**Doner slicing robot with gas grill**

**Who needs it and why**
- Kebab shops, supplied by catering equipment dealers. Cutting by hand in front of the fire is hot, uneven and hard to staff.
- The machine roasts an upright doner stack, slices it and keeps the slices hot.

**Meat and cut**
- Spit load: 300 kg. Everyday stack: up to 550 mm across and 850 mm tall.
- Cuts the stack down to a core of 110 mm or less.
- Slice thickness adjustable from 1 to 8 mm. A full-height cut takes 5 s at most.
- Cut meat stays above 65 °C.

**Heat**
- At least 35 kW of gas heat.
- The cook can bring the heat 110 mm nearer as the stack shrinks, or lean it 8° for a tapered stack.
- A burner that goes out shuts off its gas, even in a power cut.

**Place and connections**
- Stands on the dealers' 1000 x 1000 mm stand and is no wider than it.
- At most 1300 mm deep over moving parts and connectors, hoses not counted, and 1550 mm high above the stand.
- At most 220 kg without meat.
- Gas: G1/2 thread, 30 mbar. Power: 230 V, 50 Hz, 16 A socket, about 2 kW.
- Fat leaves through a 25 mm hose to a can.

**Daily use**
- Hot fat, steam and wet cleaning every day.
- Trays and pans come out without tools.
- Emergency stop to ISO 13850. Moving parts must not crush a hand, and fingers must not reach the drives.

**Business**
- 150 machines a year.
- A premium machine: cost matters, but after hygiene and reliability.

The designer's answer:

**What the stack asks for**

The spit carries 300 kg x 9.81 = 2,943 N. An everyday stack of 550 x 850 mm weighs about 210 kg, so the rating leaves room for fuller ones. I allow 50 N between knife and meat in any direction. Coordinates start at the spit axis and the stand's top; the cook stands at the front.

**1. Move the knife, not the meat**

Feeding the stack toward a fixed knife at 2 m/s² takes 300 x 2 = 600 N. Moving a column with its arm and head, an estimated 47.5 kg, takes 95 N. So the spit only turns, the column feeds in and the arm rides up and down it. A jointed arm would need several joints working together for the same straight cut.

The feed travels 318 mm and the lift 940 mm. The knife's edge reaches from 366 to 48 mm off the axis, and from 310 to 1,250 mm high.

**2. Hold the spit at both ends**

The bar is 14 mm square. Held only at its foot, it would bend 50 x 939³ / (3 x 200,000 x 3,201) = 22 mm under 50 N at the top of the stack. A socket in a fixed top arm cuts this to about 2 mm at mid-height, even with both ends free to tilt. The socket lifts out by hand, and the spit then comes out upright.

The weight passes through hub and shaft into a 32006 taper roller bearing, on a folded 6 mm bridge. Beside the bearing housing the bridge sees 1,472 N x 43 mm / 684 mm³ = 93 MPa, under half the yield of stainless 304. At the middle a bore weakens the bridge, but the housing's 9 mm flange is screwed over it; together they see at most 1,472 x 95 x 4.5 / 3,985 = 158 MPa, under the yield of 205. The hub presses on the shaft's shoulder with 2,943 / 125 = 24 MPa, and the bearing's static load is 0.8 x 2,943 = 2.4 kN of about 44 kN.

**3. Size each axis**

| Axis | Needs | Has |
|---|---|---|
| Spit | 50 N x 0.3 m = 15 N m | 40 N m at 3 rpm, stepper and 100:1 worm |
| Feed | 95 N, plus 50 N at the knife | 600 N at 80 mm/s, stepper and 16 x 5 ball screw |
| Lift | 103 N weight, plus 50 N | 300 N at 250 mm/s, 400 W servo, 5:1 gearbox, belt |
| Knife | cutting drag, to be tested | 0.45 N m at 3,000 rpm, or 6.4 N at the edge |

A screw of 5 mm lead for the lift would have to turn at 3,000 rpm. With a 13 mm core over 1.1 m it whirls at about 2,000 rpm. A toothed belt has no such limit. It can't hold the head without power, so the servo has a brake.

With 50 N sideways at the top of the cut, tilting alone loads the feed blocks with 50 x 1,140 / 96 / 2 = 297 N each. Size 20 rails are chosen for stiffness.

**4. Keep the cut steady**

The column is a 120 x 60 mm box: a folded 3 mm spine closed by a 6 mm rail bed. The rail seats are milled after welding, since welding would pull them out of line. The arm is a bent 32 mm tube with a 5 mm wall, 1.9 times as stiff as a 2 mm wall. I estimate under 1 mm of give at the knife, still to be tested.

The blade is 140 mm across, of hardened 420 steel. A sprung shoe rides on the meat just below its edge, and an inductive sensor reads how far the shoe gives way. The feed holds that reading, so the slice stays even on an uneven stack. The shoe is ferritic 430, so that the sensor reads it over the whole swing.

**5. Wrap the heat round the stack**

Twelve 3.3 kW infrared burners give 39.6 kW. They stand in two rows of six, in a V of 120°, 323 mm from the axis. On a flat wall at that distance the burners' edges would be up to 368 mm away; in the V they are at most 353 mm away.

The body slides 148.5 mm on two 16 mm rods, in steps of 13.5 mm, and tilts 10°. Two springs carry 31 of its 48 N m, so that a hand can tilt it. A hook on the frame limits slide and tilt together, to keep the burner out of the robot's way. Every tap has a thermocouple valve that needs no mains.

**6. Lead the fat away and keep slices hot**

Fat runs down the pans into the tray, through a spout into a standpipe, and along a straight pipe that falls 9 mm to the hose. A straight pipe can be brushed through. A 1,200 W water bath warms the tray from below, and two pipes let steam up under its perforated inserts.

**7. Keep hands out**

The feed's rails and screw lie in a housing whose two slots are 7 mm high. Safety mats on the column's back stop the axes if a hand is caught before the cabinet. The stop button and the mats open two contactors in series, and the lift brake falls in.

**Making 150 a year**

- Frame: stainless tube, mostly 40 mm square, sawn and TIG welded.
- Panels, pans and brackets: stainless 304, laser cut or turret punched, then folded. Press tools would not pay at this volume. Long seams in the wet parts are welded tight.
- Shafts, hub and housings: turned. Keyways are broached or milled, the spit shaft's bearing seats ground.
- Drive plates and blocks: mostly milled aluminium, away from the meat.
- Gas pipes: bent copper.
- Edges that a hand meets are brushed or tumbled.
- Bought: motors, reducers, rails, screw, belt, bearings, burners, taps, drivers and sensors.

**Cables**

One energy chain runs from the cabinet to the column, with separate cables for servo, panel and head. A second, of 48 mm radius, runs inside the column to the arm. The head cable continues inside the arm tube, away from fat.

**Assembly and service**

1. Weld the frame; fit feet, spit drive and feed.
2. Build column and head, bolt the column to the feed and the arm to the lift.
3. Close the column; fit cabinet and cables.
4. Lower the bath onto its drain seal.
5. Fit the burner slide, then hang the burner.
6. Lay in pans, hub and tray; fit top arm, spit and socket.
7. Test earth, stop circuit, gas tightness and flame failure.

Two screws free the feed cover. It slides off forward and opens the feed's grease nipples.

**Check against the brief**

- 300 kg on the spit: met by calculation for shaft, bearing and bridge. How so heavy a stack sits on the spit's 58 mm disc is to be tested.
- Stack of 550 x 850 mm: met; the burner body leaves at least 35 mm round it and the knife covers its whole height.
- Core: met, 97 mm. The cabinet ends the feed there, and the rest is carved by hand.
- Slices of 1 to 8 mm: to be tested; the shoe gives way up to 10 mm.
- Full cut in 5 s: the lift allows it, 850 / 250 = 3.4 s plus starting and stopping; whether the knife keeps up is to be tested.
- Slices above 65 °C: to be tested.
- Gas heat: met, 39.6 kW.
- Heat nearer or leaned: met, 148.5 x cos 30° = 129 mm or 10°, but not both in full.
- Flame failure: valves fitted; to be tested.
- Stand: met; the feet are 616 x 817 mm apart.
- Width 934 mm, depth 1,147 mm with the head drawn back, height 1,417 mm with the head at its top: met.
- Mass: met by estimate, 195 kg.
- Gas thread G1/2 and 25 mm fat hose: met. Operation at 30 mbar: to be tested.
- Power: 1,200 W bath, 400 W lift, 150 W knife and about 60 W for feed and spit make 1.8 kW; with losses about 2 kW, to be measured.
- Trays and pans out without tools: met; the front pan needs spit, hub and rear pan out first.
- Hot fat, steam and wet cleaning: not shown. Head and cabinet have open louvres; splash tests must set how they are cleaned. The spindle housing, 8 mm behind the blade, is bare aluminium that strong cleaners attack; it must become stainless.
- Reliability: not shown. The lift's chain bends the 10 mm head cable at 4.8 times its thickness, and the feed's chain the 11 mm servo cable at 6.8 times, where 7.5 is usual; cables rated for that must be found.
- Emergency stop: missed for the gas, which the stop doesn't shut; the rest is to be tested, with the blade's run-down time. Before release the inlet needs a valve that closes without current, wired into the stop circuit. It may reopen only after the taps' own valves have dropped shut, so the burners are then relit by hand. Still to be worked out are how long the taps take to drop, a timer that can't reopen the valve early, and a lead that follows the burner's slide and tilt.
- Crushing: missed at the tray, where the splash shield comes down to 26 mm; elsewhere to be tested.
- Fingers kept from the drives: met for the feed: ISO 13857 asks for 20 mm behind a 7 mm slot, and the rails lie over 30 mm behind. Missed for the lift: the column's slot for the arm is 42 mm wide and open above and below the arm, so fingers can reach in toward the belt. Before release it needs a cover band that travels with the arm, since a fixed cover would block the lift. The band's way back past belt and energy chain, and how it is kept free of fat, are still to be worked out. The column is also open below, 44 mm under the belt pulley, and needs a floor there.
- 150 a year: processes chosen for it. Cost: not costed.

Weak spots: at its lowest the splash shield is 26 mm above the tray. That spares a finger but not a hand, so slices are taken with tongs or with the head up. Before release the lower edges of shield and head need pressure-sensitive strips in the mats' circuit, with more give than the head's stopping distance, which is still to be measured. Shield and deflector must be shortened by the strips' height, or the strips would fill the 26 mm. Below its cover the running blade is bare; what stops it before a hand gets there must be worked out before release. The mats face the burners; I expect under 115 °C there, to be measured. At the 70 N m that the spit drive could reach, the hub key's seat would pass the yield of 304. The driver's current is therefore limited to about 55 N m, which puts 55,000 / 12.5 / (3 x 8) = 183 MPa on the seat. The model doesn't yet have the gas inlet valve, the lift's cover band, the column's floor or the pressure-sensitive strips, and its shield and deflector are still at their full length.

design.py (build123d, millimetres) builds the pieces and their assembly, and ends with product, the parts list, where each made piece names the folder of its shop programs. Its other words: bodies: what moves as one, the first standing still; joins: how the copies of a body hold; joints: a tree, each at 0 in the pose drawn; stops: copies that meet at the end of a range; couples: gears, screws, belts and cables; springs: their two ends; cables: drawn only; order: each copy with the way it comes from, and how far; show: about six seconds of the product at work; carries: the load of its use; yearly: how many are made in a year; spec: the ratings, loads, sizes and flows of such a product; drives: what moves each axis; tools: tool points with their payload; unit: two parts of one bought reducer or screw; tolerances: datums, sizes and fits that matter, by piece. Part 1 of 6:

FILE: design.py
"""Gas doner grill with slicing robot: twelve burners in a V, feed column on the left, 300 kg spit."""

import math
from functools import cache

from build123d import *

# The spit axis is x = y = 0. One-off sheet pieces and weldments are drawn about that origin.

X, Y, Z = Vector(1, 0, 0), Vector(0, 1, 0), Vector(0, 0, 1)
CUT = Mode.SUBTRACT
ON_BASE = (Align.CENTER, Align.CENTER, Align.MIN)
PITCH = {3: 0.5, 4: 0.7, 5: 0.8, 6: 1, 8: 1.25, 10: 1.5}
CLEAR = {3: 3.4, 4: 4.5, 5: 5.5, 6: 6.6, 8: 9}
COUNTERBORE = {3: 6.5, 4: 8, 5: 10, 6: 11}
RIVET_NUT, RIVET_NUT_NECK = {4: (6, 9.5), 5: (7, 11), 6: (9, 13)}, 4.5  # thread: hole, length
PILOT, SHEET_SCREW_CLEAR = 2.7, 4  # holes for 3.5 sheet screws
WASHER = {3: (3.2, 7, 0.5), 6: (6.4, 12, 1.6), 8: (8.4, 16, 1.6)}  # ISO 7089
TIGHT = 0.005  # on the radius of bearing seats: k5 shafts, M7 bores
EDGE_BREAK, SMALL_HOLE = 0.2, 13  # brushed onto the cut edges of the large panels; on smaller holes it isn't drawn
STACK_PLAY = 0.3  # takes up the tolerance of two bearings' widths

# Frame
TUBE, TUBE_WALL, TUBE_R, CAP_T = 40, 3, 4, 2
LEFT, RIGHT, FRONT, REAR = -348, 382, -319, 538
SILL_Z, RAIL_TOP, BEAM_TOP, PORTAL_TOP = 25, 210, 221.5, 1326
SILL_TOP, MIDDLE, SPAN = SILL_Z + TUBE, (LEFT + RIGHT) / 2, RIGHT - LEFT - 2 * TUBE
LEFT_X, RIGHT_X, PORTAL_Y = LEFT + TUBE / 2, RIGHT - TUBE / 2, REAR - TUBE / 2
POST_Y, POST_DEPTH = -34, 50
MID_Y, BEARER_X, FOOT_X, PAD, PAD_T, BEARER_T = -80, 95, 308, 30, 10, 8

# Spit
HUB_D, HUB_Z, HUB_TOP, SLOT_W, SLOT_Z = 90, 153, 200, 26, 186
TONGUE, FOOT_DECK, FOOT_FLATS, FOOT_SQUARE_H, HUB_KEYWAY = SLOT_W - 0.2, HUB_TOP + 5, 44, 10, 15.8
SLOT_LEAD, TONGUE_LEAD, FOOT_MOUTH = 2, 3, 19  # chamfers that lead a loaded spit into the hub
SPIT, SPIT_Z, SPIT_TOP, DISC_D, DISC_Z = 14, 227, 1288, 58, 313
DISC_CONE, SPIT_SQUARE = 7, SPIT + 0.2
TIP_L, TIP_CONE = 24, 6  # the tip ends 19 under the top arm, and the foot is free of the hub after 13
TOP_ARM_D, TOP_ARM_Z, TOP_ARM_Y, ARM_END_Y = 32, 1347, 26, -18
CLAMP_Y, CLAMP_TOP, SADDLE_TOP, CLAMP_PITCH, CLAMP_W, CLAMP_WING, CLAMP_R = (478, 555), 1373, 1340, 37, 45, 47, 3
ROUND_WALL, CLAMP_MOUTH = 2, 1.5
SOCKET_D, SOCKET_Z = 21, 1292
SOCKET_BUSH = (12, 14, 20)
BRIDGE_TOP, BRIDGE_T, BRIDGE_Y = 110, 6, 57
TAPER_Z, STEADY_Z, HOUSING_FLANGE, HOUSING_TOP, HUB_SEAT = 116, 146, 119, 160, 168
WORM_X, WORM_Z, WORM_RATIO, WORM_FLANGE_Y = 40, 65, 100, 75  # size 40 reducer
NEMA, NEMA_HOLES, NEMA_PILOT = 57, 47.14, 38.1  # NEMA 23

# Feed axis
FEED = (-40, 278)  # ends with the column's safety mats just short of the cabinet
COVER_LEFT, COVER_T, BEAM_FRONT = -394, 1.5, -328
BED_X, BED_Y, BED_Z = LEFT - 12, (-320, 320), (36, 212)
RAIL_SEAT, SEAT_EXTRA = 1, 3  # every rail lies in a milled seat, against one shoulder and so far from the other
FEED_RAILS, FEED_RAIL_Y, FEED_RAIL_L, FEED_BLOCKS = (62, 158), -283, 560, (-195, -70)
SCREW_X, SCREW_Z, LEAD, NUT_Y = -382, 110, 5, -206
FLOAT_Y, FLOAT_L, FLOAT_BORE, FIXED_Y, FIXED_L, COUPLING_Y = -290, 16, 25.99, 242, 24, 284
NUT_ENDS, NUT_BLOCK_L, BUFFER_L = (NUT_Y - 10, NUT_Y + 32), 30, 18  # the buffers' stroke ends before a grease nipple meets the front wall
SWITCH_GAP, OVERRUN = 1, 5  # each limit switch trips so far before its buffer
CARRIAGE_X, CARRIAGE_Y, CARRIAGE_Z, CHANNEL_X, CHANNEL_W = BED_X + RAIL_SEAT - 30, (-221, -43), (40, 180), -403, 52
CARRIAGE_FACE, FIN, FIN_T, FIN_Y, FIN_SCREW_X, COLUMN_STUD = -408, (25, 40), 4, (-219, -81), -398.5, (8, 20)
FEED_COVER_X, FEED_COVER_T, FEED_END_T, EAVE_X, FIN_GAP = -411.5, 2, 3, -415.5, 1.5
FEED_COVER_Z, TENON_Z, TENON_W = (CARRIAGE_Z[0] + FIN_GAP, CARRIAGE_Z[1] - FIN_GAP), (60, 160), 5.4
FEED_SLOTS = (CARRIAGE_Z[0] - FIN_T - FIN_GAP, CARRIAGE_Z[1] + FIN_T + FIN_GAP)  # the floor and the eave, each 7 from the cover
FEED_END_Y, FEED_PLATE_T, NIPPLE_L, NIPPLE_Z, NUT_HOLES_R = FLOAT_Y - FEED_END_T, 8, 9.5, 24, 19
# size: rail width, rail height, block width, length, top, holes across, holes along, thread, rail screw seat
GUIDE = {20: (20, 17.5, 44, 77.5, 30, 32, 36, 5, 9), 15: (15, 15, 34, 61.4, 28, 26, 26, 4, 9.7)}

# Column and lift axis
LIFT = (-385, 555)  # ends with the shield 26 above the tray, to spare a finger
SPINE_X, SPINE_Y, SPINE_Z, SPINE_R = (-537, -417), (-335, -275), (42, 1388), 7
COLUMN_X, COLUMN_REAR, COLUMN_TOP, SKIN = sum(SPINE_X) / 2, -172, 1394, 1.2
GUARD_X, GUARD_Y, GUARD_Z, GUARD_LIP, GUARD_CHAMFER = -352, -294, 228, -375, 36
SPINE_WALL, RAIL_BED_T, RAIL_BED_Z, BUTTON_HOLE, FOOT_PLATE_X, FOOT_PLATE_TOP = 3, 6, 138, 34, SPINE_X[1] - 10, 270
COLUMN_RIB_T, RIB_SNIPE, GUSSET_X, GUSSET_Y, GUSSET_TOE, GUSSET_R = 6, 10, -485, -190, 8, 20
COLUMN_RIB_Z, BLOCK_ENTRY_Z = (RAIL_BED_Z - COLUMN_RIB_T, SPINE_Z[0]), 180  # the lift blocks come in between the upper rib and their rails
FOOT_STEP, MAT_T, MAT_TOP = 163, 6, 860  # the foot's tail passes 25 under the cabinet, and the mats reach above it
WIDE_MAT, NARROW_MAT = ((-535, -441), 160), ((-421, -391), 230)  # edges and lower end
LIFT_RAILS, LIFT_RAIL_Z, LIFT_RAIL_L, LIFT_BLOCK_Z = (-508, -450), 215, 1160, 50
LIFT_RAIL_Y = SPINE_Y[1] - RAIL_SEAT
SLIDE_Y, SLIDE_T, SLIDE_H, WING_H, WING_TOP, ARM_WAY = LIFT_RAIL_Y + 28, 12, 72, 36, 52, 23
STRIKER_W, STRIKER_H = 32, 28  # the lift carriage's tongue, which meets a short buffer while the lift chain is still slack
PULLEY_Z, IDLER_Z, PULLEY_D, BELT_Y, BELT_W, BELT_T = 108, 1335, 37, -202, 15, 1.5  # 24 teeth, 5 mm pitch
LIFT_RATIO, FORK_W, STAY_T, BELT_BRACKET_T, BELT_CLAMP = 5, 21, 5, 5, (34, 41.8, 8)
BELT_ENDS_Z, CLAMP_SCREWS = -21, 35  # the belt's ends meet so far from the arm's height
HEAD_CABLE, CABLE_RAIL_T, CHAIN_LUG_T = (-529, -224), 2, 2
LIFT_CHAIN_R, LIFT_CHAIN_L, LIFT_CHAIN_Z = 48, 640, (830, 759)  # bend radius, length, heights of the fixed and the moving end
CHAIN_X, CHAIN_Y, CHAIN_Z = -467, (205, 46), (186, 14)  # the seats of the feed chain's fixed and moving end
LIFT_CHAIN, FEED_CHAIN, LINK_L, LINK_EAR, LINK_SCREWS = (12, 13), (33, 12), 20, 5, (-5, 5)  # energy chains: width and height inside
MOTOR_PLATE_Y, GEARBOX_L, SERVO_L = COLUMN_REAR - 12, 62, 148
MOTOR_COVER_W, MOTOR_COVER_TOP, MOTOR_COVER_Y = 70, 148, 46
FASCIA_Z, FASCIA_T, STOP_Z, SCREEN_Z, START_Z, SCREEN = (622, 844), 1.5, 822, 735, 646, (62, 100)

# Arm and knife head
ARM_D, ARM_X, ARM_Y, ARM_Z, ARM_BEND = 32, -393, -447, 718, 130
ARM_WALL, ARM_FLANGE_WAY = 5, 27  # seamless tube; the hole in its flange takes the grommet's lip
HEAD_Y, HEAD_Z, NOSE_UP = -355, 760, 12
HEAD_W, HEAD_H, HEAD_REAR, HEAD_BOTTOM, HEAD_STEP = 48, 42, -524, 622, -442  # width and height from the knife axis
GUARD_R, BACK_PLATE_T, COVER_Y, COVER_CHORD, STUD_Z = 87, 4, 16, -25, 76
KNIFE_COVER_T, COVER_ARCH, COVER_PEG_D = 1.5, 58, 8
BLADE_D, BLADE_T, BLADE_Y, BLADE_BEVEL, BLADE_BORE = 140, 1.5, 13, 15, 12
DRIVE_PIN, DRIVE_PIN_R, DRIVE_HOLE = (4, 8), 15, 4.3
WASHER_T, LOCK_HOLE_R, LOCK_HOLE_D, BACK_PLATE_CHORD = 2.5, 28, 6, -50
KNIFE_MOTOR_Y, SPINDLE_BEARINGS, FAN_Y = -68, (-11, -29), -127
KNIFE_COUPLING, STUB_Y, STUB_FLAT, NOSE_THREAD = (-57, -32), -42, 3.5, 11
BELLY_T, HEAD_FRAME_T, FEELER_LUG_T = 3, 4, 8
PIVOT, FEELER_SWING, FEELER_STOP_R, FEELER_SPRING = (-16, -52), 18, 13, (-39, -46)
FEELER_PIN_R, PIN_GROOVE, PLUNGER_L, PLUNGER_BALL = 3.96, (2, 0.6), 9, (2.5, 0.8)  # the groove's width and depth, the ball's size and stroke
FLAG_Y, SENSOR_X, SENSOR_LEVER, SENSOR_GAP, SENSOR_TAB, SENSOR_LEAD = -7, -61, 13, 0.5, (-53, -49), (-75, 3)
SHIELD_W, SHIELD_H, SHIELD_WING, SHIELD_LIP, SHIELD_LEAN = 169, 240, 152, 28, 6.5
SHIELD_T, SHIELD_TAB, RIB_T = 1.5, (-110, -42), 2
HEAD_LOUVRES = [(0, 654 + 29.5 * k) for k in range(4)]
LOUVRE = (50, 12, 4.5)  # the turret's stock tool, with square ends

# Burner
TIER, TIERS, TIER_Z, V_ANGLE, BANK_X, BANK_Y = 160, 6, 283, 30, 113, 306
BODY_X, BODY_Y, BODY_Z, BODY_T = (-271, 332), 486, (261, 1242), 1
BODY_NOSE, BODY_CORNER_Y, FRAME_T, FRAME_W = (249, 221), 240, 1.5, 108
MESH, MESH_PITCH, MESH_WIRE = (181, 157), 6, 1.4
TAP_Y, TAP_Z, TAP_SCREW_Y, OUTLET_X, INJECTOR = (316, 403), 338, -31, 280, (135, 350)
MANIFOLD, MANIFOLD_X, MANIFOLD_Y, HEADER_Z, HEADER_END = 25, 309.5, 34.5, 298.5, 470
BOSS, BOSS_T, BOSS_BORE, BOSS_SCREWS, TAP_FLANGE_T = (18, 44), 10, 7, 31, 3
BRACKET_T, HANDLE_PLATE_T, HEADER_FOOT = 3, 3, ((258, 322), (340, 462))
GAS_WALL, GAS_R, PIPE_D, PIPE_WALL, PIPE_BEND, PIPE_Y, PIPE_SLANT = 2.5, 3, 8, 1, 16, (380, 466), (10, 0)
HANDLE_Y, HANDLE_Z = 449, (369, 469)
ROD_D, ROD_X, ROD_Y, ROD_Z = 16, (MIDDLE - 244, MIDDLE + 244), (123, 492), 235
INDEX_PITCH, INDEX_STEPS, PLUNGER_Y, INDEX_HOLE = 13.5, 11, 375, (334, 232)
BURNER_TRAVEL = INDEX_PITCH * INDEX_STEPS
SLED_Z, SLED_T, SLED_FRONT, SKIRT, SKIRT_END, REST_D = ROD_Z + 19, 3, 245, 47, 8.5, 12
TILT, TILT_Y, TILT_Z, TILT_LUGS, TILT_KNOB = 10, 256, 269, (-258, 296), (455, 310)
TILT_KEEPER, TILT_SPRINGS, SPRING_SEAT = (430, 305), ((-120, 468), (170, 468)), (26.5, 4)
LID_SCREWS, LID_LUG = ((-106, -8, 90), -29), (11, 19)
STOP_LUG_Y, STOP_LUG_Z, STOP_LUG_T, STOP_HOOK_Z, STOP_HOOK_T = 473, (1070, 1120), 3, (1095, 1125), 5
STOP_HOOK_Y = STOP_LUG_Y - BURNER_TRAVEL - 4.5  # the body's top comes so far forward by the whole slide, the whole tilt or a share of each

# Cabinet
CABINET_X, CABINET_Y, CABINET_Z = (-528, -336), (118, 360), (188, 818)
CABINET_STEP = (COVER_LEFT - 1.5, BEAM_TOP + COVER_T)
DOOR_DEPTH, DOOR_REAR = 13, 349.5
HINGE, HINGE_Z, HINGE_LEAF, LOCK = (-534, CABINET_Y[1] + 1), (222, 760), 2, (150, 500)
DOOR_WAY, DOOR_RAIL, DOOR_GASKET = ((134, 341), (226, 804)), 14, (8, 16)
PANEL_X, DIN_Z, DRIVER_Z = -349, (740, 300), 555
BOARD, BOARD_AT, BOARD_T = (140, 90), (239, 410), 1.6
BOARD_HOLES = [(u, v) for u in (-65, 0, 65) for v in (-39, 39)]
BOARD_PLUGS = {"24 V": (53, 35), "Lift": (34, 35), "Feed": (16, 35), "Spit": (-16, 35), "Knife": (-34, 35), "Brake": (-52, 35),
               "Fans": (53, -35), "Screen": (36, -35), "Feeler": (16, -35), "Feed limits": (-15, -35), "Lift limits": (-35, -35), "Safety": (-53, -35),
               "Servo": (-62, 14), "Alarms": (-62, -17)}
CABINET_FAN, FILTER, FILTER_T, MAIN_SWITCH = (-475, 330), 86, 6, (-475, 440)
FILTER_SPACER = (4.2, 8, FILTER_T)
DOOR_LOUVRES = [(y, 690 + 24 * k) for y in (199, 269) for k in range(4)]

# Bath, tray and drip pan
BATH_X, BATH_Y, BATH_Z = (-306, 377), (-382, MID_Y + TUBE / 2), (30, 109)
BATH_LOUVRES = [(-325 + 68.5 * k, 84) for k in range(4)]
DIAL, LAMP = (311, 71), (250, 71)
WATER_X, WATER_Y, WATER_Z, ELEMENT_Y, ELEMENT_Z = (-240, 340), (-335, -85), 72, (-260, -160), 88
TRAY_X, TRAY_Y, TRAY_Z, TRAY_BACK = (-306, 380), (-401, -61), (110, 174), 131
INSERT, INSERT_TOP, DRAIN_D, DRAIN_PITCH, FINGER_D = (339, 334), 128, 6, (23.5, 12.5), 17
DRAIN, DRAIN_PIPE, SPOUT, STEAM_PIPE, WATER_LEVEL = (200, -210), (25, 1.5), (16, 1), (32, 2), 102  # tubes: diameter and wall
CUP_D, CUP_Z, CUP_FLOOR, CUP_BORE, CUP_SOCKET, CUP_SEAL, CUP_GROOVE = 40, (34, 70), 39.5, 25.4, 14, (25, 2.5), (29, 64.5, 67.8)  # the groove's diameter and ends
SEAL_LEAD, SEAL_LEAD_ANGLE, SEAL_LEAD_R = 3, 15, (0.3, 3)  # the drain pipe's lead-in for its O-ring, ISO 3601-2, and the radii at its tip and its top
LINE_Z, LINE_FALL, LINE_HOLE, TAIL_L = 49.5, 0.7, 25.5, 36  # the drain line's height at the cup, and its fall in degrees
PAN_X, PAN_RIM, PAN_COLLAR = (-294, 326), 174, (75, 1.5)
PAN_LIP, PAN_FALL = [(-75, 133), (-75, 139), (-66, 142)], 1.8
PAN_RAMP, PAN_REAR, PAN_UPSTAND, PAN_LEDGE = 97, 106, 7, 12
REAR_PAN_X, REAR_PAN_Y, REAR_PAN_RIM, REAR_PAN_FALL = (-292.5, 320), (97, 417), 168.5, 1.5  # its rims pass under the right rail
RUNNER_Y, RUNNER_TOP, PAN_POST_Y = (400, 420), 184, PAN_REAR + PAN_LEDGE - 5
PEG_D, PEG_L, BULB_SLEEVE, BULB_L, GASKET_T = 10, 42, 8, 80, 2
BULB_AT, ELEMENT_COLLAR = (-100, WATER_Y[0] - BULB_SLEEVE / 2, 84), WATER_X[0] + 1 + 0.8 * GASKET_T


def plan(z):
    return Plane.XY.offset(z)


def side(x):
    return Plane.YZ.offset(x)


def front(y):
    return Plane.XZ.offset(-y)


def seats(way, points):
    """Places whose z points along way."""
    return [Plane(origin=p, z_dir=way).location for p in points]


def grid(*axes):
    return [(a, *b) for a in axes[0] for b in (grid(*axes[1:]) if axes[1:] else [()])]


def about(centre, half):
    return (centre - half, centre + half)


def polar(r, degrees):
    return (r * math.cos(math.radians(degrees)), r * math.sin(math.radians(degrees)))


HEAD = Pos(0, HEAD_Y, HEAD_Z) * Rot(NOSE_UP, 0, 0)  # y runs along the knife axis
KNIFE_WAY = Vector(0, *polar(1, NOSE_UP))
ALONG_X, ALONG_Y, BEHIND = Rot(0, 90, 0), Rot(-90, 0, 0), Rot(180, 0, 0)  # turn a piece's z onto x, y or -z
SHIELD = Pos(HEAD_W, -434, 824) * Rot(SHIELD_LEAN, 0, 0)
BANKS = [Plane((s * BANK_X, BANK_Y, 0), (*polar(1, -s * V_ANGLE), 0), (*polar(1, -90 - s * V_ANGLE), 0)) for s in (1, -1)]
TIER_PLACES = [Pos(0, 0, TIER * k) for k in range(TIERS)]
SLOPE = Vector(1, 0, 1).normalized()
PLUNGER = Plane(Vector(INDEX_HOLE[0] + 11, PLUNGER_Y, INDEX_HOLE[1] + 11), Y, SLOPE).location


def on_head(y, z, x=0):
    return (HEAD * Pos(x, y, z)).position


def head_yz(y, z):
    return (on_head(y, z).Y, on_head(y, z).Z)


def head_level(y, above):
    """The height at y of a line that runs so far above the knife axis."""
    return HEAD_Z + (y - HEAD_Y) * KNIFE_WAY.Z / KNIFE_WAY.Y + above / KNIFE_WAY.Y


def v_depth(x, behind=0):
    """The y at x of the burner V, so far behind the mesh."""
    return BANK_Y + (BANK_X - abs(x)) * math.tan(math.radians(V_ANGLE)) + behind / math.cos(math.radians(V_ANGLE))


def pan_level(y):
    """The underside of the front pan."""
    return PAN_LIP[-1][1] + (y - PAN_LIP[-1][0]) * math.tan(math.radians(PAN_FALL))


def rear_pan_level(y):
    return pan_level(PAN_REAR) + PAN_UPSTAND + (y - PAN_REAR) * math.tan(math.radians(REAR_PAN_FALL))


def under_rear_pan(ys, t):
    """The underside of a ledge that the rear pan lies on."""
    return [(y, rear_pan_level(y) - t / math.cos(math.radians(REAR_PAN_FALL))) for y in ys]


def on_panel(y, z, out=0):
    return Plane((PANEL_X - out, y, z), -Y, -X).location


def rail_holes(length, pitch):
    return [40 + pitch * k for k in range(int((length - 80) / pitch) + 1)]


def link_holes(chain):
    return about(0, chain[0] / 2 + 5.5)


NEMA_SQUARE = grid(about(0, NEMA_HOLES / 2), about(0, NEMA_HOLES / 2))
FEED_RAIL_PLACES = [Plane((BED_X + RAIL_SEAT, FEED_RAIL_Y, z), Y, -X).location for z in FEED_RAILS]
FEED_BLOCK_PLACES = [Plane((BED_X + RAIL_SEAT, y, z), Y * s, -X).location for s, y in zip((-1, 1), FEED_BLOCKS) for z in FEED_RAILS]
LIFT_RAIL_PLACES = [Plane((x, LIFT_RAIL_Y, LIFT_RAIL_Z), Z, Y).location for x in LIFT_RAILS]
LIFT_BLOCK_PLACES = [Plane((x, LIFT_RAIL_Y, z), Z, Y).location for z, x in grid(about(ARM_Z, LIFT_BLOCK_Z)[::-1], LIFT_RAILS)]
BUSH_PLACES = [Pos(x, y, ROD_Z) for x, y in grid(ROD_X, (ROD_Y[0] + BURNER_TRAVEL + 22, ROD_Y[1] - 22))]
TAP_PLACES = [p * Pos(BODY_X[1] - BODY_T, y, TAP_Z) for y in TAP_Y for p in TIER_PLACES]
TAP_INLET, TAP_OUTLET, TAP_SEAT = MANIFOLD_X - BODY_X[1] + BODY_T, OUTLET_X - BODY_X[1] + BODY_T, MANIFOLD_Y - MANIFOLD / 2 - BOSS_T
NOSE_ANGLE = math.degrees(math.atan2(BODY_CORNER_Y - BODY_NOSE[1], BODY_X[1] - BODY_NOSE[0]))
LID_LUGS = [Pos(0, 0, BODY_Z[1]) * p for p in (Pos(0, v_depth(11)), Pos(BODY_X[0] + BODY_T, 244) * Rot(0, 0, -90), Pos(*BODY_NOSE) * Rot(0, 0, NOSE_ANGLE) * Pos(14, BODY_T))]
FEET = grid(about(MIDDLE, FOOT_X), (FRONT + TUBE / 2, PORTAL_Y))
SCREW_AXIS, PULLEY_AXIS = Pos(SCREW_X, 0, SCREW_Z), Pos(COLUMN_X, 0, PULLEY_Z)
FEED_MOTOR, SPIT_MOTOR = Pos(SCREW_X, BED_Y[1] + FEED_PLATE_T, SCREW_Z) * Rot(90, 0, 0), Pos(WORM_X, WORM_FLANGE_Y, WORM_Z) * Rot(90, 0, 0)
KNIFE_AXIS = HEAD * ALONG_Y
KNIFE_MOTOR = KNIFE_AXIS * Pos(0, 0, KNIFE_MOTOR_Y)
GEARBOX = PULLEY_AXIS * Pos(0, COLUMN_REAR, 0) * Rot(90, 0, 0)
SERVO = GEARBOX * Pos(0, 0, -GEARBOX_L)
FEED_SWITCHES = seats(X, [(BED_X - 2 + SWITCH_GAP, NUT_Y + y, SCREW_Z + 18) for y in (FEED[0] + OVERRUN, FEED[1] + NUT_BLOCK_L - OVERRUN)])
REAR_STOP_Y = NUT_ENDS[1] + FEED[1] + BUFFER_L
FLOAT_PLACES = [Location(), Pos(0, REAR_STOP_Y + FLOAT_Y + FLOAT_L, 2 * SCREW_Z) * BEHIND]
FIN_CORNER, FIN_PLACES = (SPINE_X[1], CARRIAGE_Z[0] - FIN_T), [Location(), Pos(0, sum(FIN_Y), 2 * SCREW_Z) * BEHIND]
COLUMN_STUDS = seats(-X, grid([SPINE_X[1]], [sum(FIN_Y) / 2 + y for y in (-60, 0, 60)], about(SCREW_Z, 42)))
# The front blocks and the ball nut are greased from the front, the rear blocks from behind
BLOCK_PORT = Pos(GUIDE[20][3] / 2, 0, NIPPLE_Z) * ALONG_X
NUT_PORT = Pos(0, -NUT_HOLES_R, NUT_ENDS[0]) * BEHIND
LIFT_SWITCHES = seats(-Y, [(COLUMN_X - 2, SLIDE_Y - SWITCH_GAP, ARM_Z + z + s * (SLIDE_H - OVERRUN)) for s, z in zip((-1, 1), LIFT)])
FASCIA_Y = SPINE_Y[0] - FASCIA_T
PANEL_WAY, POST_WAY_Z = Pos(COLUMN_X - 2, SPINE_Y[1], 180) * ALONG_Y, 45  # ways for the panel cable and a switch lead
STOP_BUTTON, SCREEN_PLACE, START_BUTTON = [Pos(COLUMN_X, FASCIA_Y, z) * Rot(90, 0, 0) for z in (STOP_Z, SCREEN_Z, START_Z)]
DIAL_PLACE, LAMP_PLACE = [Pos(x, BATH_Y[0], z) * Rot(90, 0, 0) for x, z in (DIAL, LAMP)]
DRAIN_LINE = Pos(DRAIN[0], DRAIN[1] + CUP_SOCKET, LINE_Z) * Rot(-90 - LINE_FALL, 0, 0) * Pos(0, 0, polar(DRAIN_PIPE[0] / 2, LINE_FALL)[1])
LINE_L = REAR + 4 - DRAIN[1] - CUP_SOCKET
LOCK_PLACE, LOCK_DEPTH = Plane((CABINET_X[0] - DOOR_DEPTH, *LOCK), -Z, -X).location, DOOR_DEPTH + SKIN
# The two hinges' pins point toward each other, so that the locked door can't be lifted off
HINGE_PINS, HINGE_SLEEVES = [[Pos(*HINGE, HINGE_Z[0]), Pos(*HINGE, HINGE_Z[1]) * over] for over in (BEHIND, Rot(0, 180, 0))]
HEAD_FAN = HEAD * Pos(HEAD_W - SKIN, FAN_Y, 0) * ALONG_X
HEAD_TERMINALS = Pos(3 - HEAD_W, -484, 660) * ALONG_X
FEELER_PIVOT = on_head(*PIVOT)
SENSOR = HEAD * Pos(SENSOR_X, PIVOT[0] + FLAG_Y - SENSOR_GAP, PIVOT[1] + SENSOR_LEVER) * Rot(90, 0, 0)
SENSOR_WAY = HEAD * Pos(-HEAD_W, *SENSOR_LEAD) * ALONG_X
BELT_RUN = COLUMN_X + PULLEY_D / 2
BELT_MID = BELT_Y + BELT_W / 2
BELT_CLAMPS = [Pos(BELT_RUN, BELT_MID, z) for z in about(ARM_Z + BELT_ENDS_Z, BELT_CLAMP[1] / 2 + 2)]
# The lift chain curls in the plane of its two end links, whose seats face each other; the cable runs LINK_AXIS above the seats
LINK_AXIS = LINK_EAR + LIFT_CHAIN[1] / 2
LIFT_CHAIN_ENDS = [Plane((x - s * LINK_AXIS, HEAD_CABLE[1], z), Y * s, X * s).location for s, x, z in zip((1, -1), (ARM_X - 2 * LIFT_CHAIN_R, ARM_X), LIFT_CHAIN_Z)]
FEED_CHAIN_ENDS = [Plane((CHAIN_X, y, z), X, way).location for y, z, way in zip(CHAIN_Y, CHAIN_Z, (-Z, Z))]
# Each moving cable and the mains lead have a gland of their own; the thin fixed cables share two
GLANDS = seats(-Z, [(CHAIN_X + x, y, CABINET_STEP[1]) for x, y in ((18, 140), (0, 170), (-18, 140))]) + seats(Y, [(-508, CABINET_Y[1], 248)])
SHARED_GLANDS = seats(-Z, grid([-428], (296, 336), [CABINET_STEP[1]]))
GLAND_NUTS = [p * Pos(0, 0, -t) * Rot(180, 0, 0) for p, t in zip(GLANDS, (3, 3, 3, SKIN))]
MAIN_SWITCH_PLACE, FAN_PLACE = [Pos(x, CABINET_Y[1], z) * ALONG_Y for x, z in (MAIN_SWITCH, CABINET_FAN)]
CABINET_VENTS = seats(-Y, [(x, CABINET_Y[0], CABINET_Z[0] + 9) for x in (-505, -430)])
LIFT_BUFFER_H = (ARM_Z + LIFT[0] - WING_H - FOOT_PLATE_TOP - STAY_T, SPINE_Z[1] - ARM_Z - LIFT[1] - SLIDE_H - STRIKER_H)
LIFT_BUFFERS = seats(Z, [(ARM_X, SLIDE_Y + 3, FOOT_PLATE_TOP + STAY_T)]) + seats(-Z, [(LIFT_RAILS[1], SLIDE_Y + 3, SPINE_Z[1])])
BOARD_SPACERS = [on_panel(*BOARD_AT) * Pos(u, v) for u, v in BOARD_HOLES]
# name: place along the rail, which rail, width, height, depth
DIN_UNITS = {"48 V supply": (180, 0, 85, 125, 128), "24 V supply": (259, 0, 63, 125, 113), "Safety relay": (305, 0, 22.5, 99, 112),
             "Circuit breaker": (329, 0, 18, 85, 70), "Terminal row": (290, 1, 100, 50, 45)}
CONTACTORS = [on_panel(y, DIN_Z[1], 7.5) for y in (163, 211)]
SERVO_DRIVER, DRIVERS = on_panel(163, DRIVER_Z), [on_panel(y, DRIVER_Z) for y in (222, 270, 318)]
SERVO_DRIVER_SIZE, DRIVER_SIZE = (45, 150, 130), (34, 110, 76)
# Earth studs on mounting plate, door, frame, column and bath; each lug points along x
EARTH_POINTS = [Plane(*words).location for words in (
    ((PANEL_X, 328, 350), Z, -X), ((CABINET_X[0] - DOOR_DEPTH + SKIN, 320, 560), -Z, X), ((LEFT_X, 440, SILL_TOP), -Y, Z),
    ((FOOT_PLATE_X, -245, 105), -Z, -X), ((215, BATH_Y[0] + 1, 96), X, Y))]
LUG_T, LUG_END = 0.8, (20, 0, 3)

SCREWS = {
    "Reducer screw": ("ISO10642 M6x14", seats(Z, [(*polar(37.5, 45 + 90 * k), BRIDGE_TOP) for k in range(4)])),
    "Spit motor screw": ("ISO4762 M4x12", [SPIT_MOTOR * Pos(u, v, -5) * Rot(180, 0, 0) for u, v in NEMA_SQUARE]),
    "Spit housing screw": ("ISO4762 M5x14", seats(Z, [(*polar(43, 90 * k), HOUSING_FLANGE) for k in range(4)])),
    "Seal cap screw": ("ISO10642 M3x12", seats(Z, [(*polar(31, 120 * k), HUB_SEAT - 1) for k in range(3)])),
    "Top clamp screw": ("ISO4762 M5x25", seats(Z, [(x, PORTAL_Y, SADDLE_TOP) for x in about(0, CLAMP_PITCH)])),
    "Top arm screw": ("ISO4762 M6x12", seats(Z, [(0, y, TOP_ARM_Z + TOP_ARM_D / 2 + 12) for y in (501, 530)])),
    "Bed screw": ("ISO4762 M6x20", seats(-X, grid([BED_X + 6.5], (-260, -90, 80, 250), (SILL_Z + TUBE / 2, BEAM_TOP - TUBE / 2)))),
    "Feed rail screw": ("ISO4762 M5x16", [p * Pos(u, 0, GUIDE[20][8]) for p in FEED_RAIL_PLACES for u in rail_holes(FEED_RAIL_L, 60)]),
    "Feed block screw": ("ISO4762 M5x16", [p * Pos(u, v, 41) for p in FEED_BLOCK_PLACES for u, v in grid((-18, 18), (-16, 16))]),
    "Ball nut screw": ("ISO4762 M5x20", [SCREW_AXIS * p for p in seats(-Y, [(polar(NUT_HOLES_R, a)[0], NUT_ENDS[0], polar(NUT_HOLES_R, a)[1]) for a in (45, 135, 225, 315)])]),
    "Nut block screw": ("ISO10642 M5x16", seats(-X, grid([CARRIAGE_FACE], (NUT_Y + 8, NUT_Y + 22), about(SCREW_Z, 20)))),
    "Fin screw": ("ISO10642 M5x16", [p for s, z in zip((1, -1), CARRIAGE_Z[::-1]) for p in seats(Z * s, [(FIN_SCREW_X, sum(FIN_Y) / 2 + y, z + s * FIN_T) for y in (-42, -14, 14, 42)])]),
    "Fixed block screw": ("ISO4762 M5x50", seats(-X, grid([BED_X - 42], [FIXED_Y + FIXED_L / 2], about(SCREW_Z, 19.5)))),
    "Floating block screw": ("ISO4762 M4x45", seats(-X, grid([BED_X - 38], (FLOAT_Y + FLOAT_L / 2, REAR_STOP_Y + FLOAT_L / 2), about(SCREW_Z, 18)))),
    "Bearing cover screw": ("ISO4762 M4x10", seats(Y, grid(about(SCREW_X, 14), [FIXED_Y + FIXED_L + 3], about(SCREW_Z, 13)))),
    "Feed plate screw": ("ISO4762 M5x16", seats(Y, grid([BED_X + 6], [BED_Y[1] + FEED_PLATE_T], about(SCREW_Z, 40)))),
    "Feed motor screw": ("ISO4762 M4x12", [FEED_MOTOR * Pos(u, v, -5) * Rot(180, 0, 0) for u, v in NEMA_SQUARE]),
    "Coupling set screw": ("ISO4026 M4x6", seats(Z, [(SCREW_X, COUPLING_Y + 5.5, SCREW_Z + 11)]) + seats(-Z, [(SCREW_X, COUPLING_Y + 28.5, SCREW_Z - 9.5)])),
    "Beam cover screw": ("ISO7380 M4x12", seats(X, [(LEFT + TUBE + COVER_T, 65, BEAM_TOP - 22)]) + seats(Z, [(LEFT_X, 470, BEAM_TOP + COVER_T)])),
    "Feed end screw": ("ISO7380 M5x12", seats(-X, grid([BED_X - FEED_END_T], [FEED_END_Y - 16], (85, 180)))),
    "Feed cover screw": ("ISO7380 M4x6", seats(-Y, grid([FEED_COVER_X + 10.5], [FEED_END_Y - FEED_COVER_T], TENON_Z))),
    "Lift rail screw": ("ISO4762 M4x16", [p * Pos(u, 0, GUIDE[15][8]) for p in LIFT_RAIL_PLACES for u in rail_holes(LIFT_RAIL_L, 60)]),
    "Lift block screw": ("ISO4762 M4x12", [p * Pos(u, v, 35.5) for p in LIFT_BLOCK_PLACES for u, v in grid((-13, 13), (-13, 13))]),
    "Gearbox screw": ("ISO4762 M5x16", [GEARBOX * Pos(*polar(26, 45 + 90 * k), 6.8) for k in range(4)]),
    "Servo screw": ("ISO4762 M5x14", [SERVO * Pos(*polar(35, 45 + 90 * k), -6) * Rot(180, 0, 0) for k in range(4)]),
    "Servo set screw": ("ISO4026 M4x4", seats(Z, [(COLUMN_X, COLUMN_REAR + GEARBOX_L - 12, PULLEY_Z + 11)])),
    "Lift plate screw": ("ISO10642 M6x20", seats(X, grid([SPINE_X[1]], [MOTOR_PLATE_Y + 6], (PULLEY_Z - 30, PULLEY_Z, PULLEY_Z + 30)))),
    "Pulley set screw": ("ISO4026 M5x6", seats(Z, [(COLUMN_X, BELT_MID, PULLEY_Z + 13)])),
    "Tension screw": ("ISO10642 M6x30", seats(Z, grid([COLUMN_X], about(BELT_MID, 8), [COLUMN_TOP]))),
    "Idler set screw": ("ISO4026 M3x6", seats(-Z, [(COLUMN_X, BELT_MID + 14, IDLER_Z - 11)])),
    "Belt bracket screw": ("ISO4762 M5x14", seats(Y, grid([BELT_RUN + 21], [SLIDE_Y + SLIDE_T + BELT_BRACKET_T], [ARM_Z + BELT_ENDS_Z + z for z in (-29, 0, 29)]))),
    "Belt clamp screw": ("ISO4762 M5x16", [c * p for c in BELT_CLAMPS for p in seats(-X, grid([-BELT_CLAMP[2]], about(0, 11), about(0, CLAMP_SCREWS / 2)))]),
    "Lift chain screw": ("ISO10642 M3x8", [p * Pos(0, v, LINK_EAR) for p in LIFT_CHAIN_ENDS for v in LINK_SCREWS]),
    "Chain lug screw": ("ISO4762 M3x10", seats(Y, [(ARM_X + 23, SLIDE_Y + SLIDE_T + CHAIN_LUG_T, LIFT_CHAIN_Z[1] + v) for v in LINK_SCREWS])),
    "Feed chain screw": ("ISO4762 M3x10", [p * Pos(u, 0, LINK_EAR) for p in FEED_CHAIN_ENDS for u in link_holes(FEED_CHAIN)]),
    "Arm screw": ("ISO4762 M6x12", seats(Y, grid(about(ARM_X, 19), [SLIDE_Y + 5.5], about(ARM_Z, 24)))),
    "Shell screw": ("ISO7380 M3x5", seats(-X, grid([SPINE_X[0] - SKIN], [SPINE_Y[1] - 18], (80, 400, 718, 1036, 1356)))),
    "Shell foot screw": ("ISO7380 M4x8", seats(Y, grid([COLUMN_X - 46], [COLUMN_REAR + SKIN], about(PULLEY_Z, 25)))),
    "Slot cover screw": ("TAPPING 3.5x9.5", seats(Y, grid([SPINE_X[1] - 12], [COLUMN_REAR + 2 * SKIN], (250, 620, 990, 1360)))),
    "Stay screw": ("ISO7380 M4x6", seats(X, [(GUARD_X, -252, 260)])),
    "Cap screw": ("ISO7380 M4x8", seats(Z, [(x, y, COLUMN_TOP + 3) for x, y in ((-482, -322), (-430, -285), (-428, -250), (-528, -285), (-528, -195))])),
    "Cap sunk screw": ("ISO10642 M3x8", seats(Z, [(x, y, COLUMN_TOP + 3) for x, y in ((-528, -312), (-508, -322), (-446, -322), (-426, -312))])),
    "Fascia screw": ("ISO7380 M3x5", [p for s, x in zip((-1, 1), SPINE_X) for p in seats(X * s, grid([x + s * FASCIA_T], [-318], (635, 828)))]),
    "Spindle screw": ("ISO10642 M4x10", [HEAD * p for p in seats(Y, grid((-31, 31), [5], (-31, 31)))]),
    "Knife motor screw": ("ISO4762 M4x12", [KNIFE_MOTOR * Pos(u, v, -5) * Rot(180, 0, 0) for u, v in NEMA_SQUARE]),
    "Spindle set screw": ("ISO4026 M4x6", [HEAD * p for p in seats(Z, grid([0], (KNIFE_COUPLING[0] + 5, KNIFE_COUPLING[1] - 5), [STUB_FLAT + 6]))]),
    "Blade screw": ("ISO10642 M5x12", [KNIFE_AXIS * Pos(0, 0, BLADE_Y + BLADE_T + WASHER_T)]),
    "Head fan screw": ("ISO7045 M3x20", [HEAD_FAN * Pos(u, v, SKIN) for u, v in grid((-25, 25), (-25, 25))]),
    "Terminal screw": ("ISO7045 M3x6", [HEAD_TERMINALS * Pos(0, v, 3) for v in (-16, 16)]),
    "Head cover screw": ("ISO7045 M3x5", seats(X, [(HEAD_W, *p) for p in (head_yz(-158.5, 35.5), head_yz(-87, 34), (-515, 688), (-453, 690), (-515, 631), (-451, 631))])),
    "Hood screw": ("ISO7380 M3x5", [HEAD * p for p in seats(Z, grid((-20, 20), [-12], [HEAD_H + WASHER[3][2]]))]),
    "Shield screw": ("ISO7380 M4x8", [SHIELD * p for p in seats(X, grid([SHIELD_T], [32], (-55, -97)))]),
    "Deflector screw": ("ISO7380 M3x5", [HEAD * p for p in seats(-Z, grid((-25, 25), [-68], [-HEAD_H - 1.5]))]),
    "Right bracket screw": ("ISO7380 M5x16", seats(Z, grid([RIGHT_X + 1], (154, 213, 423, 482), [RAIL_TOP + BRACKET_T]))),
    "Left bracket screw": ("ISO7380 M5x16", seats(X, grid([LEFT + TUBE + BRACKET_T], (135, 256, 480), [200]))),
    "Rod screw": ("ISO4762 M6x16", seats(-Y, grid(ROD_X, [ROD_Y[0] - 3 - WASHER[6][2]], [ROD_Z])) + seats(Y, grid(ROD_X, [ROD_Y[1] + 3 + WASHER[6][2]], [ROD_Z]))),
    "Bush screw": ("ISO7380 M5x12", [p * Pos(u, v, SLED_Z + SLED_T - ROD_Z) for p in BUSH_PLACES for u, v in grid((-18, 18), (-17, 17))]),
    "Burner screw": ("ISO7380 M4x8", [t * b.location * Pos(u, TIER_Z + 150, 1) for b in BANKS for t in TIER_PLACES for u in (-42, 42)]),
    "Tap screw": ("ISO7380 M4x6", [p * Pos(BODY_T, TAP_SCREW_Y, 0) * ALONG_X for p in TAP_PLACES]),
    "Tap flange screw": ("ISO4762 M4x8", [t * p for t in TAP_PLACES for p in seats(-Y, grid([TAP_INLET], [TAP_SEAT - TAP_FLANGE_T], about(0, BOSS_SCREWS / 2)))]),
    "Header screw": ("ISO4762 M5x8", seats(Z, grid([HEADER_FOOT[0][0] + 10], (356, 446), [TIER_Z + 3]))),
    "Handle screw": ("ISO7380 M6x16", seats(-X, grid([BODY_X[1] - BODY_T - HANDLE_PLATE_T], [HANDLE_Y], HANDLE_Z))),
    "Lid screw": ("TAPPING 3.5x6.5", [b.location * Pos(s * u, BODY_Z[1] + BODY_T, LID_SCREWS[1]) * ALONG_Y for s, b in zip((1, -1), BANKS) for u in LID_SCREWS[0]]
                  + [p * Pos(0, LID_LUG[k], BODY_T) for p, k in zip(LID_LUGS, (0, 0, 1))]),
    "Lid side screw": ("TAPPING 3.5x6.5", [p for s, x in zip((-1, 1), BODY_X) for p in seats(X * s, grid([x + s * BODY_T], (295, 441), [1233]))]),
    "Back screw": ("TAPPING 3.5x6.5", seats(Y, grid((BODY_X[0] + 12, BODY_X[1] - 12), [BODY_Y + BODY_T], (345, 780, 1210)) + grid((-100, 160), [BODY_Y + BODY_T], [1231]))),
    "Cabinet screw": ("ISO4762 M6x12", seats(Z, grid((-381, -359), (150, 328), [CABINET_STEP[1] + 3]))),
    "DIN rail screw": ("ISO7045 M4x10", [on_panel(y, z, 1) for y, z in grid((150, 328), DIN_Z)]),
    "Driver screw": ("ISO7045 M4x12", [p * Pos(0, v, 2) for p, size in ((SERVO_DRIVER, SERVO_DRIVER_SIZE), *((d, DRIVER_SIZE) for d in DRIVERS)) for v in about(0, size[1] / 2 + 6)]),
    "Board screw": ("ISO7045 M3x6", [p * Pos(0, 0, 10 + BOARD_T) for p in BOARD_SPACERS]),
    "Cabinet fan screw": ("ISO7045 M4x40", seats(Y, grid(about(CABINET_FAN[0], 35.75), [CABINET_Y[1] + FILTER_T + 2], about(CABINET_FAN[1], 35.75)))),
    "Hinge screw": ("ISO7380 M4x12", seats(Y, [(p * Pos(18, 0, z)).position + HINGE_LEAF / 2 * Y for p in HINGE_PINS for z in (-7, -19)])),
    "Lock screw": ("ISO7045 M4x6", [LOCK_PLACE * Pos(0, 0, -LOCK_DEPTH - 2) * Rot(180, 0, 0)]),
    "Bath screw": ("ISO7380 M5x12", seats(Y, grid((-200, 250), [BATH_Y[1] + 1], [SILL_Z + TUBE / 2]))),
}


def at(name):
    return SCREWS[name][1]


def thread_of(name):
    return float(SCREWS[name][0].split()[1].strip("M").split("x")[0])


# Blind rivet nuts lie flush in tube walls and in the mounting plate: thread, and places under what the screws clamp
RIVET_NUTS = {f"{name} rivet nut": (int(thread_of(f"{name} screw")), [p * Pos(0, 0, -grip) for p in at(f"{name} screw")]) for name, grip in (
    ("Bed", 5.5), ("Top clamp", SADDLE_TOP - PORTAL_TOP), ("Beam cover", COVER_T), ("Right bracket", BRACKET_T), ("Left bracket", BRACKET_T), ("Bath", 1), ("DIN rail", 1), ("Driver", 2), ("Hinge", HINGE_LEAF))}
# A second pair takes the clamp on a machine with its arm on the right
RIVET_NUTS["Top clamp rivet nut"][1].extend([Pos(2 * MIDDLE, 0, 0) * p for p in RIVET_NUTS["Top clamp rivet nut"][1]])


# ---------------------------------------------------------------- features that many pieces share

def outline(points):
    """A sketch through (u, v) or (u, v, corner radius)."""
    with BuildSketch() as sketch:
        Polygon(*[p[:2] for p in points], align=None)
        for u, v, r in [p for p in points if len(p) == 3]:
            fillet(sketch.vertices().sort_by_distance((u, v, 0))[0], r)
    return sketch.sketch


def rectangle(us, vs, r=0):
    return outline([(*p, r) if r else p for p in ((us[0], vs[0]), (us[1], vs[0]), (us[1], vs[1]), (us[0], vs[1]))])


def disc(u, v, d):
    with BuildSketch() as sketch:
        with Locations((u, v)):
            Circle(d / 2)
    return sketch.sketch

def arc_slot(centre, r, start, sweep, width):
    with BuildSketch() as sketch:
        with BuildLine(mode=Mode.PRIVATE) as path:
            CenterArc(centre, r, start, sweep)
        SlotArc(path.edges()[0], width)
    return sketch.sketch


def folded(points, t, r=None):
    """The section of a folded strip: its metal lies left of the path, its inside radius is r."""
    path, r = [Vector(p) for p in points], r or t
    lefts = [Z.cross(b - a).normalized() for a, b in zip(path, path[1:])]
    near, far = [], []
    for k, p in enumerate(path):
        a, b = lefts[max(k - 1, 0)], lefts[min(k, len(lefts) - 1)]
        q = p + (a + b) * (t / (1 + a.dot(b)))
        radii = [(), ()] if k in (0, len(lefts)) else [(r + t,), (r,)] if a.cross(b).Z > 0 else [(r,), (r + t,)]
        near.append((p.X, p.Y, *radii[0]))
        far.append((q.X, q.Y, *radii[1]))
    return outline(near + far[::-1])


def prism(plane, sketch, depth, mode=Mode.ADD):
    extrude(plane * sketch, amount=abs(depth), dir=plane.z_dir * math.copysign(1, depth), mode=mode)


def block(xs, ys, zs, mode=Mode.ADD):
    prism(plan(zs[0]), rectangle(xs, ys), zs[1] - zs[0], mode)


def barrel(d, z0, z1, place=Location(), mode=Mode.ADD):
    with Locations(place * Pos(0, 0, z0)):
        Cylinder(d / 2, z1 - z0, align=ON_BASE, mode=mode)


def hexagon(flats, z0, z1, mode=Mode.ADD):
    prism(plan(z0), outline([polar(flats / math.sqrt(3), 60 * k) for k in range(6)]), z1 - z0, mode)


def turned(points):
    """A half section through (radius, z), revolved about z."""
    revolve(Plane.XZ * outline(points), Axis.Z)


def flange(plane, a, b, angle, length, t, shape=None):
    """Folds a flange on the edge a to b of a sheet that lies on plane, left of that edge. Gives the flange's plane, whose origin is at b."""
    a, b = plane.from_local_coords(a), plane.from_local_coords(b)
    along, up = (a - b).normalized(), plane.z_dir
    out = up.cross(along)
    axis = Axis(b + up * (2 * t if angle > 0 else -t), along if angle > 0 else -along)
    revolve(Plane(b, along, -out) * rectangle((0, (a - b).length), (0, t)), axis, abs(angle))
    tip, normal = Vector(Vertex(b).rotate(axis, abs(angle))), up.rotate(axis, abs(angle))
    leaf = Plane(tip, along, normal)
    prism(leaf, outline(shape) if shape else rectangle((0, (a - b).length), (0, length)), t)
    return leaf


def tube(plane, length, wall=TUBE_WALL, w=TUBE, h=TUBE, r=TUBE_R):
    with BuildSketch() as section:
        RectangleRounded(w, h, r)
        RectangleRounded(w - 2 * wall, h - 2 * wall, r - wall, mode=CUT)
    prism(plane, section.sketch, length)


def mitre(point, keep):
    split(bisect_by=Plane(origin=point, z_dir=keep), keep=Keep.TOP)


def bore(places, d, depth, start=0):
    """Holes from start to depth under each place."""
    with Locations(*[p * Pos(0, 0, -depth) for p in places]):
        Cylinder(d / 2, depth - start, align=ON_BASE, mode=CUT)


def clear(name, depth, start=-0.5):
    bore(at(name), CLEAR.get(thread_of(name), SHEET_SCREW_CLEAR), depth, start)


def tapped(name, depth, start=-0.5):
    """Threads that go through, or pilot holes for sheet screws."""
    bore(at(name), thread_of(name) if thread_of(name) in PITCH else PILOT, depth, start)


def tapped_blind(places, m, depth):
    bore(places, m, depth)
    bore(places, round(m - PITCH[m], 1), depth + 2 * PITCH[m])


def rivet_holes(*names):
    for name in names:
        m, places = RIVET_NUTS[f"{name} rivet nut"]
        bore(places, RIVET_NUT[m][0], 5, -0.5)


def counterbored(name, depth, above):
    clear(name, depth)
    bore(at(name), COUNTERBORE[thread_of(name)], 0, -above)


def countersunk(name, depth, places=None):
    m = thread_of(name)
    with Locations(*(places or at(name))):
        Cone(1.13 * m, CLEAR[m] / 2, 1.13 * m - CLEAR[m] / 2, rotation=(180, 0, 0), align=ON_BASE, mode=CUT)
    bore(places or at(name), CLEAR[m], depth)


def inside(place, name):
    """The places of these screws in the coordinates of a piece that stands at place."""
    return [place.inverse() * p for p in at(name)]


def louvres(plane, centres, t):
    """Hoods on the face that plane lies on, open toward its -y."""
    length, width, height = LOUVRE
    with BuildPart() as hood:
        prism(side(-length / 2), outline([(-width / 2, 0), (width / 2, 0), (-width / 2, height)]), length)
        prism(front(width), outline([(-length / 2, 0), (length / 2, 0), (length / 2 - height, height), (height - length / 2, height)]), 2 * width, Mode.INTERSECT)
    add([plane.location * Pos(u, v) * hood.part for u, v in centres])
    add([plane.location * Pos(u, v, -t) * hood.part for u, v in centres], mode=CUT)


def break_edges(panel, size, least=SMALL_HOLE):
    """Chamfers the cut edges of a sheet or tube piece on both its sides, but for holes under the least size."""
    if not size:
        return
    beside, wedges, wall = {}, [], 2 * panel.part.volume / panel.part.area
    for face in panel.faces():
        for edge in face.edges():
            beside.setdefault(edge, []).append(face)
    for edge, faces in beside.items():
        corner = edge @ 0.5
        m, n = faces[0].normal_at(corner), faces[-1].normal_at(corner)
        if m.dot(n) > 0.4:
            continue
        section = Face(Wire.make_polygon([corner + size * (m - 2 * n), corner + size * (n - 2 * m), corner + size * (m + n)]))
        if edge.geom_type == GeomType.LINE and edge.length > 1.4 * wall:  # shorter ones run through the sheet
            wedges.append(Solid.extrude(section.translate(edge @ 0 - corner), edge @ 1 - edge @ 0))
        elif edge.geom_type == GeomType.CIRCLE and not (edge.is_closed and 2 * edge.radius < least):
            axis, angle = Axis(edge.arc_center, edge.normal()), math.degrees(edge.length / edge.radius)
            wedges.append(Solid.revolve(section.rotate(axis, -angle / 2), angle, axis))
    add(wedges, mode=CUT)


def pipe(points, d, wall, radius):
    """A tube through the corner points, bent at one radius."""
    with BuildLine() as path:
        FilletPolyline(*points, radius=radius)
    with BuildSketch(Plane(origin=points[0], z_dir=Vector(points[1]) - Vector(points[0]))) as section:
        Circle(d / 2)
        Circle(d / 2 - wall, mode=CUT)
    sweep(section.sketch, path.wire())


# ---------------------------------------------------------------- frame: 40 x 40 stainless tube, TIG welded

def make_right_sill():
    with BuildPart() as sill:
        tube(Plane((RIGHT_X, FRONT + CAP_T, SILL_Z + TUBE / 2), X, Y), REAR - FRONT - 2 * CAP_T)
    return sill.part


def make_left_sill():
    with BuildPart() as sill:
        tube(Plane((LEFT_X, FRONT + CAP_T, SILL_Z + TUBE / 2), X, Y), REAR - FRONT - 2 * CAP_T)
        rivet_holes("Bed")
    return sill.part


@cache
def make_tube_cap():
    with BuildPart() as cap:
        prism(plan(0), rectangle(about(0, TUBE / 2), about(0, TUBE / 2), TUBE_R), CAP_T)
    return cap.part


def cross_tube(y):
    """A tube between the sills, with holes for what meets it of feet, drain line and rivet nuts."""
    with BuildPart() as cross:
        tube(Plane((LEFT + TUBE, y, SILL_Z + TUBE / 2), Y, X), SPAN)
        bore(seats(-Z, [(*foot, SILL_Z) for foot in FEET]), 11, 5)
        barrel(LINE_HOLE, 0, LINE_L, DRAIN_LINE * Pos(0, (DRAIN_PIPE[0] - LINE_HOLE) / 2), CUT)  # the line lies on the hole's bottom
        rivet_holes("Bath")
    return cross.part


def make_foot_tube():
    return cross_tube(FRONT + TUBE / 2)


def make_mid_tube():
    return cross_tube(MID_Y)


def make_rear_tube():
    return cross_tube(PORTAL_Y)


def make_upper_tube():
    with BuildPart() as cross:
        tube(side(-SPAN / 2), SPAN)
    return cross.part


@cache
def make_bearer(edge_break=EDGE_BREAK):
    with BuildPart() as bearer:
        tube(Plane((0, 0, 0), X, Y), REAR - TUBE - MID_Y - TUBE / 2)
        break_edges(bearer, edge_break)
    return bearer.part


@cache
def make_portal_leg():
    with BuildPart() as leg:
        tube(plan(0), PORTAL_TOP - SILL_TOP)
        mitre((0, 0, PORTAL_TOP - SILL_TOP - TUBE / 2), (1, 0, -1))
    return leg.part


def make_portal_bar():
    with BuildPart() as bar:
        tube(Plane((LEFT, PORTAL_Y, PORTAL_TOP - TUBE / 2), Y, X), RIGHT - LEFT)
        mitre((LEFT_X, 0, PORTAL_TOP - TUBE / 2), (1, 0, 1))
        mitre((RIGHT_X, 0, PORTAL_TOP - TUBE / 2), (-1, 0, 1))
        rivet_holes("Top clamp")
    return bar.part


POST_CORNER = Vector(RIGHT_X, POST_Y + (POST_DEPTH - TUBE) / 2, RAIL_TOP - TUBE / 2)


def make_right_post():
    with BuildPart() as post:
        tube(Plane((RIGHT_X, POST_CORNER.Y, SILL_TOP)), RAIL_TOP - SILL_TOP, h=POST_DEPTH)
        mitre(POST_CORNER, (0, -TUBE, -POST_DEPTH))
    return post.part


def make_right_rail():
    with BuildPart() as rail:
        tube(Plane((RIGHT_X, POST_Y - TUBE / 2, RAIL_TOP - TUBE / 2), X, Y), REAR - POST_Y - TUBE / 2)
        mitre(POST_CORNER, (0, TUBE, POST_DEPTH))
        rivet_holes("Right bracket")
    return rail.part


@cache
def make_left_post():
    with BuildPart() as post:
        tube(plan(0), BEAM_TOP - TUBE - SILL_TOP)
        barrel(10, -TUBE, TUBE, Pos(0, 0, POST_WAY_Z) * ALONG_Y, CUT)
    return post.part


def make_left_rail():
    with BuildPart() as rail:
        tube(Plane((LEFT_X, FRONT, BEAM_TOP - TUBE / 2), X, Y), REAR - TUBE - FRONT)
        rivet_holes("Bed", "Beam cover", "Left bracket")
    return rail.part


@cache
def make_foot_pad():
    with BuildPart() as pad:
        prism(plan(0), rectangle(about(0, PAD / 2), about(0, PAD / 2), 4), PAD_T)
        barrel(10, 0, PAD_T, mode=CUT)
    return pad.part


@cache
def make_cabinet_bearer():
    with BuildPart() as bearer:
        prism(plan(BEAM_TOP), rectangle((COVER_LEFT + 4, LEFT), about(at("Cabinet screw")[0].position.Y, 15)), -BEARER_T)
        tapped("Cabinet screw", 14)
    return bearer.part


@cache
def make_pan_peg():
    with BuildPart() as peg:
        Cylinder(PEG_D / 2, PEG_L, align=ON_BASE)
    return peg.part


@cache
def make_pan_post():
    with BuildPart() as post:
        Cylinder(PEG_D / 2, under_rear_pan([PAN_POST_Y - PEG_D / 2], 1)[0][1] - SILL_TOP, align=ON_BASE)
    return post.part
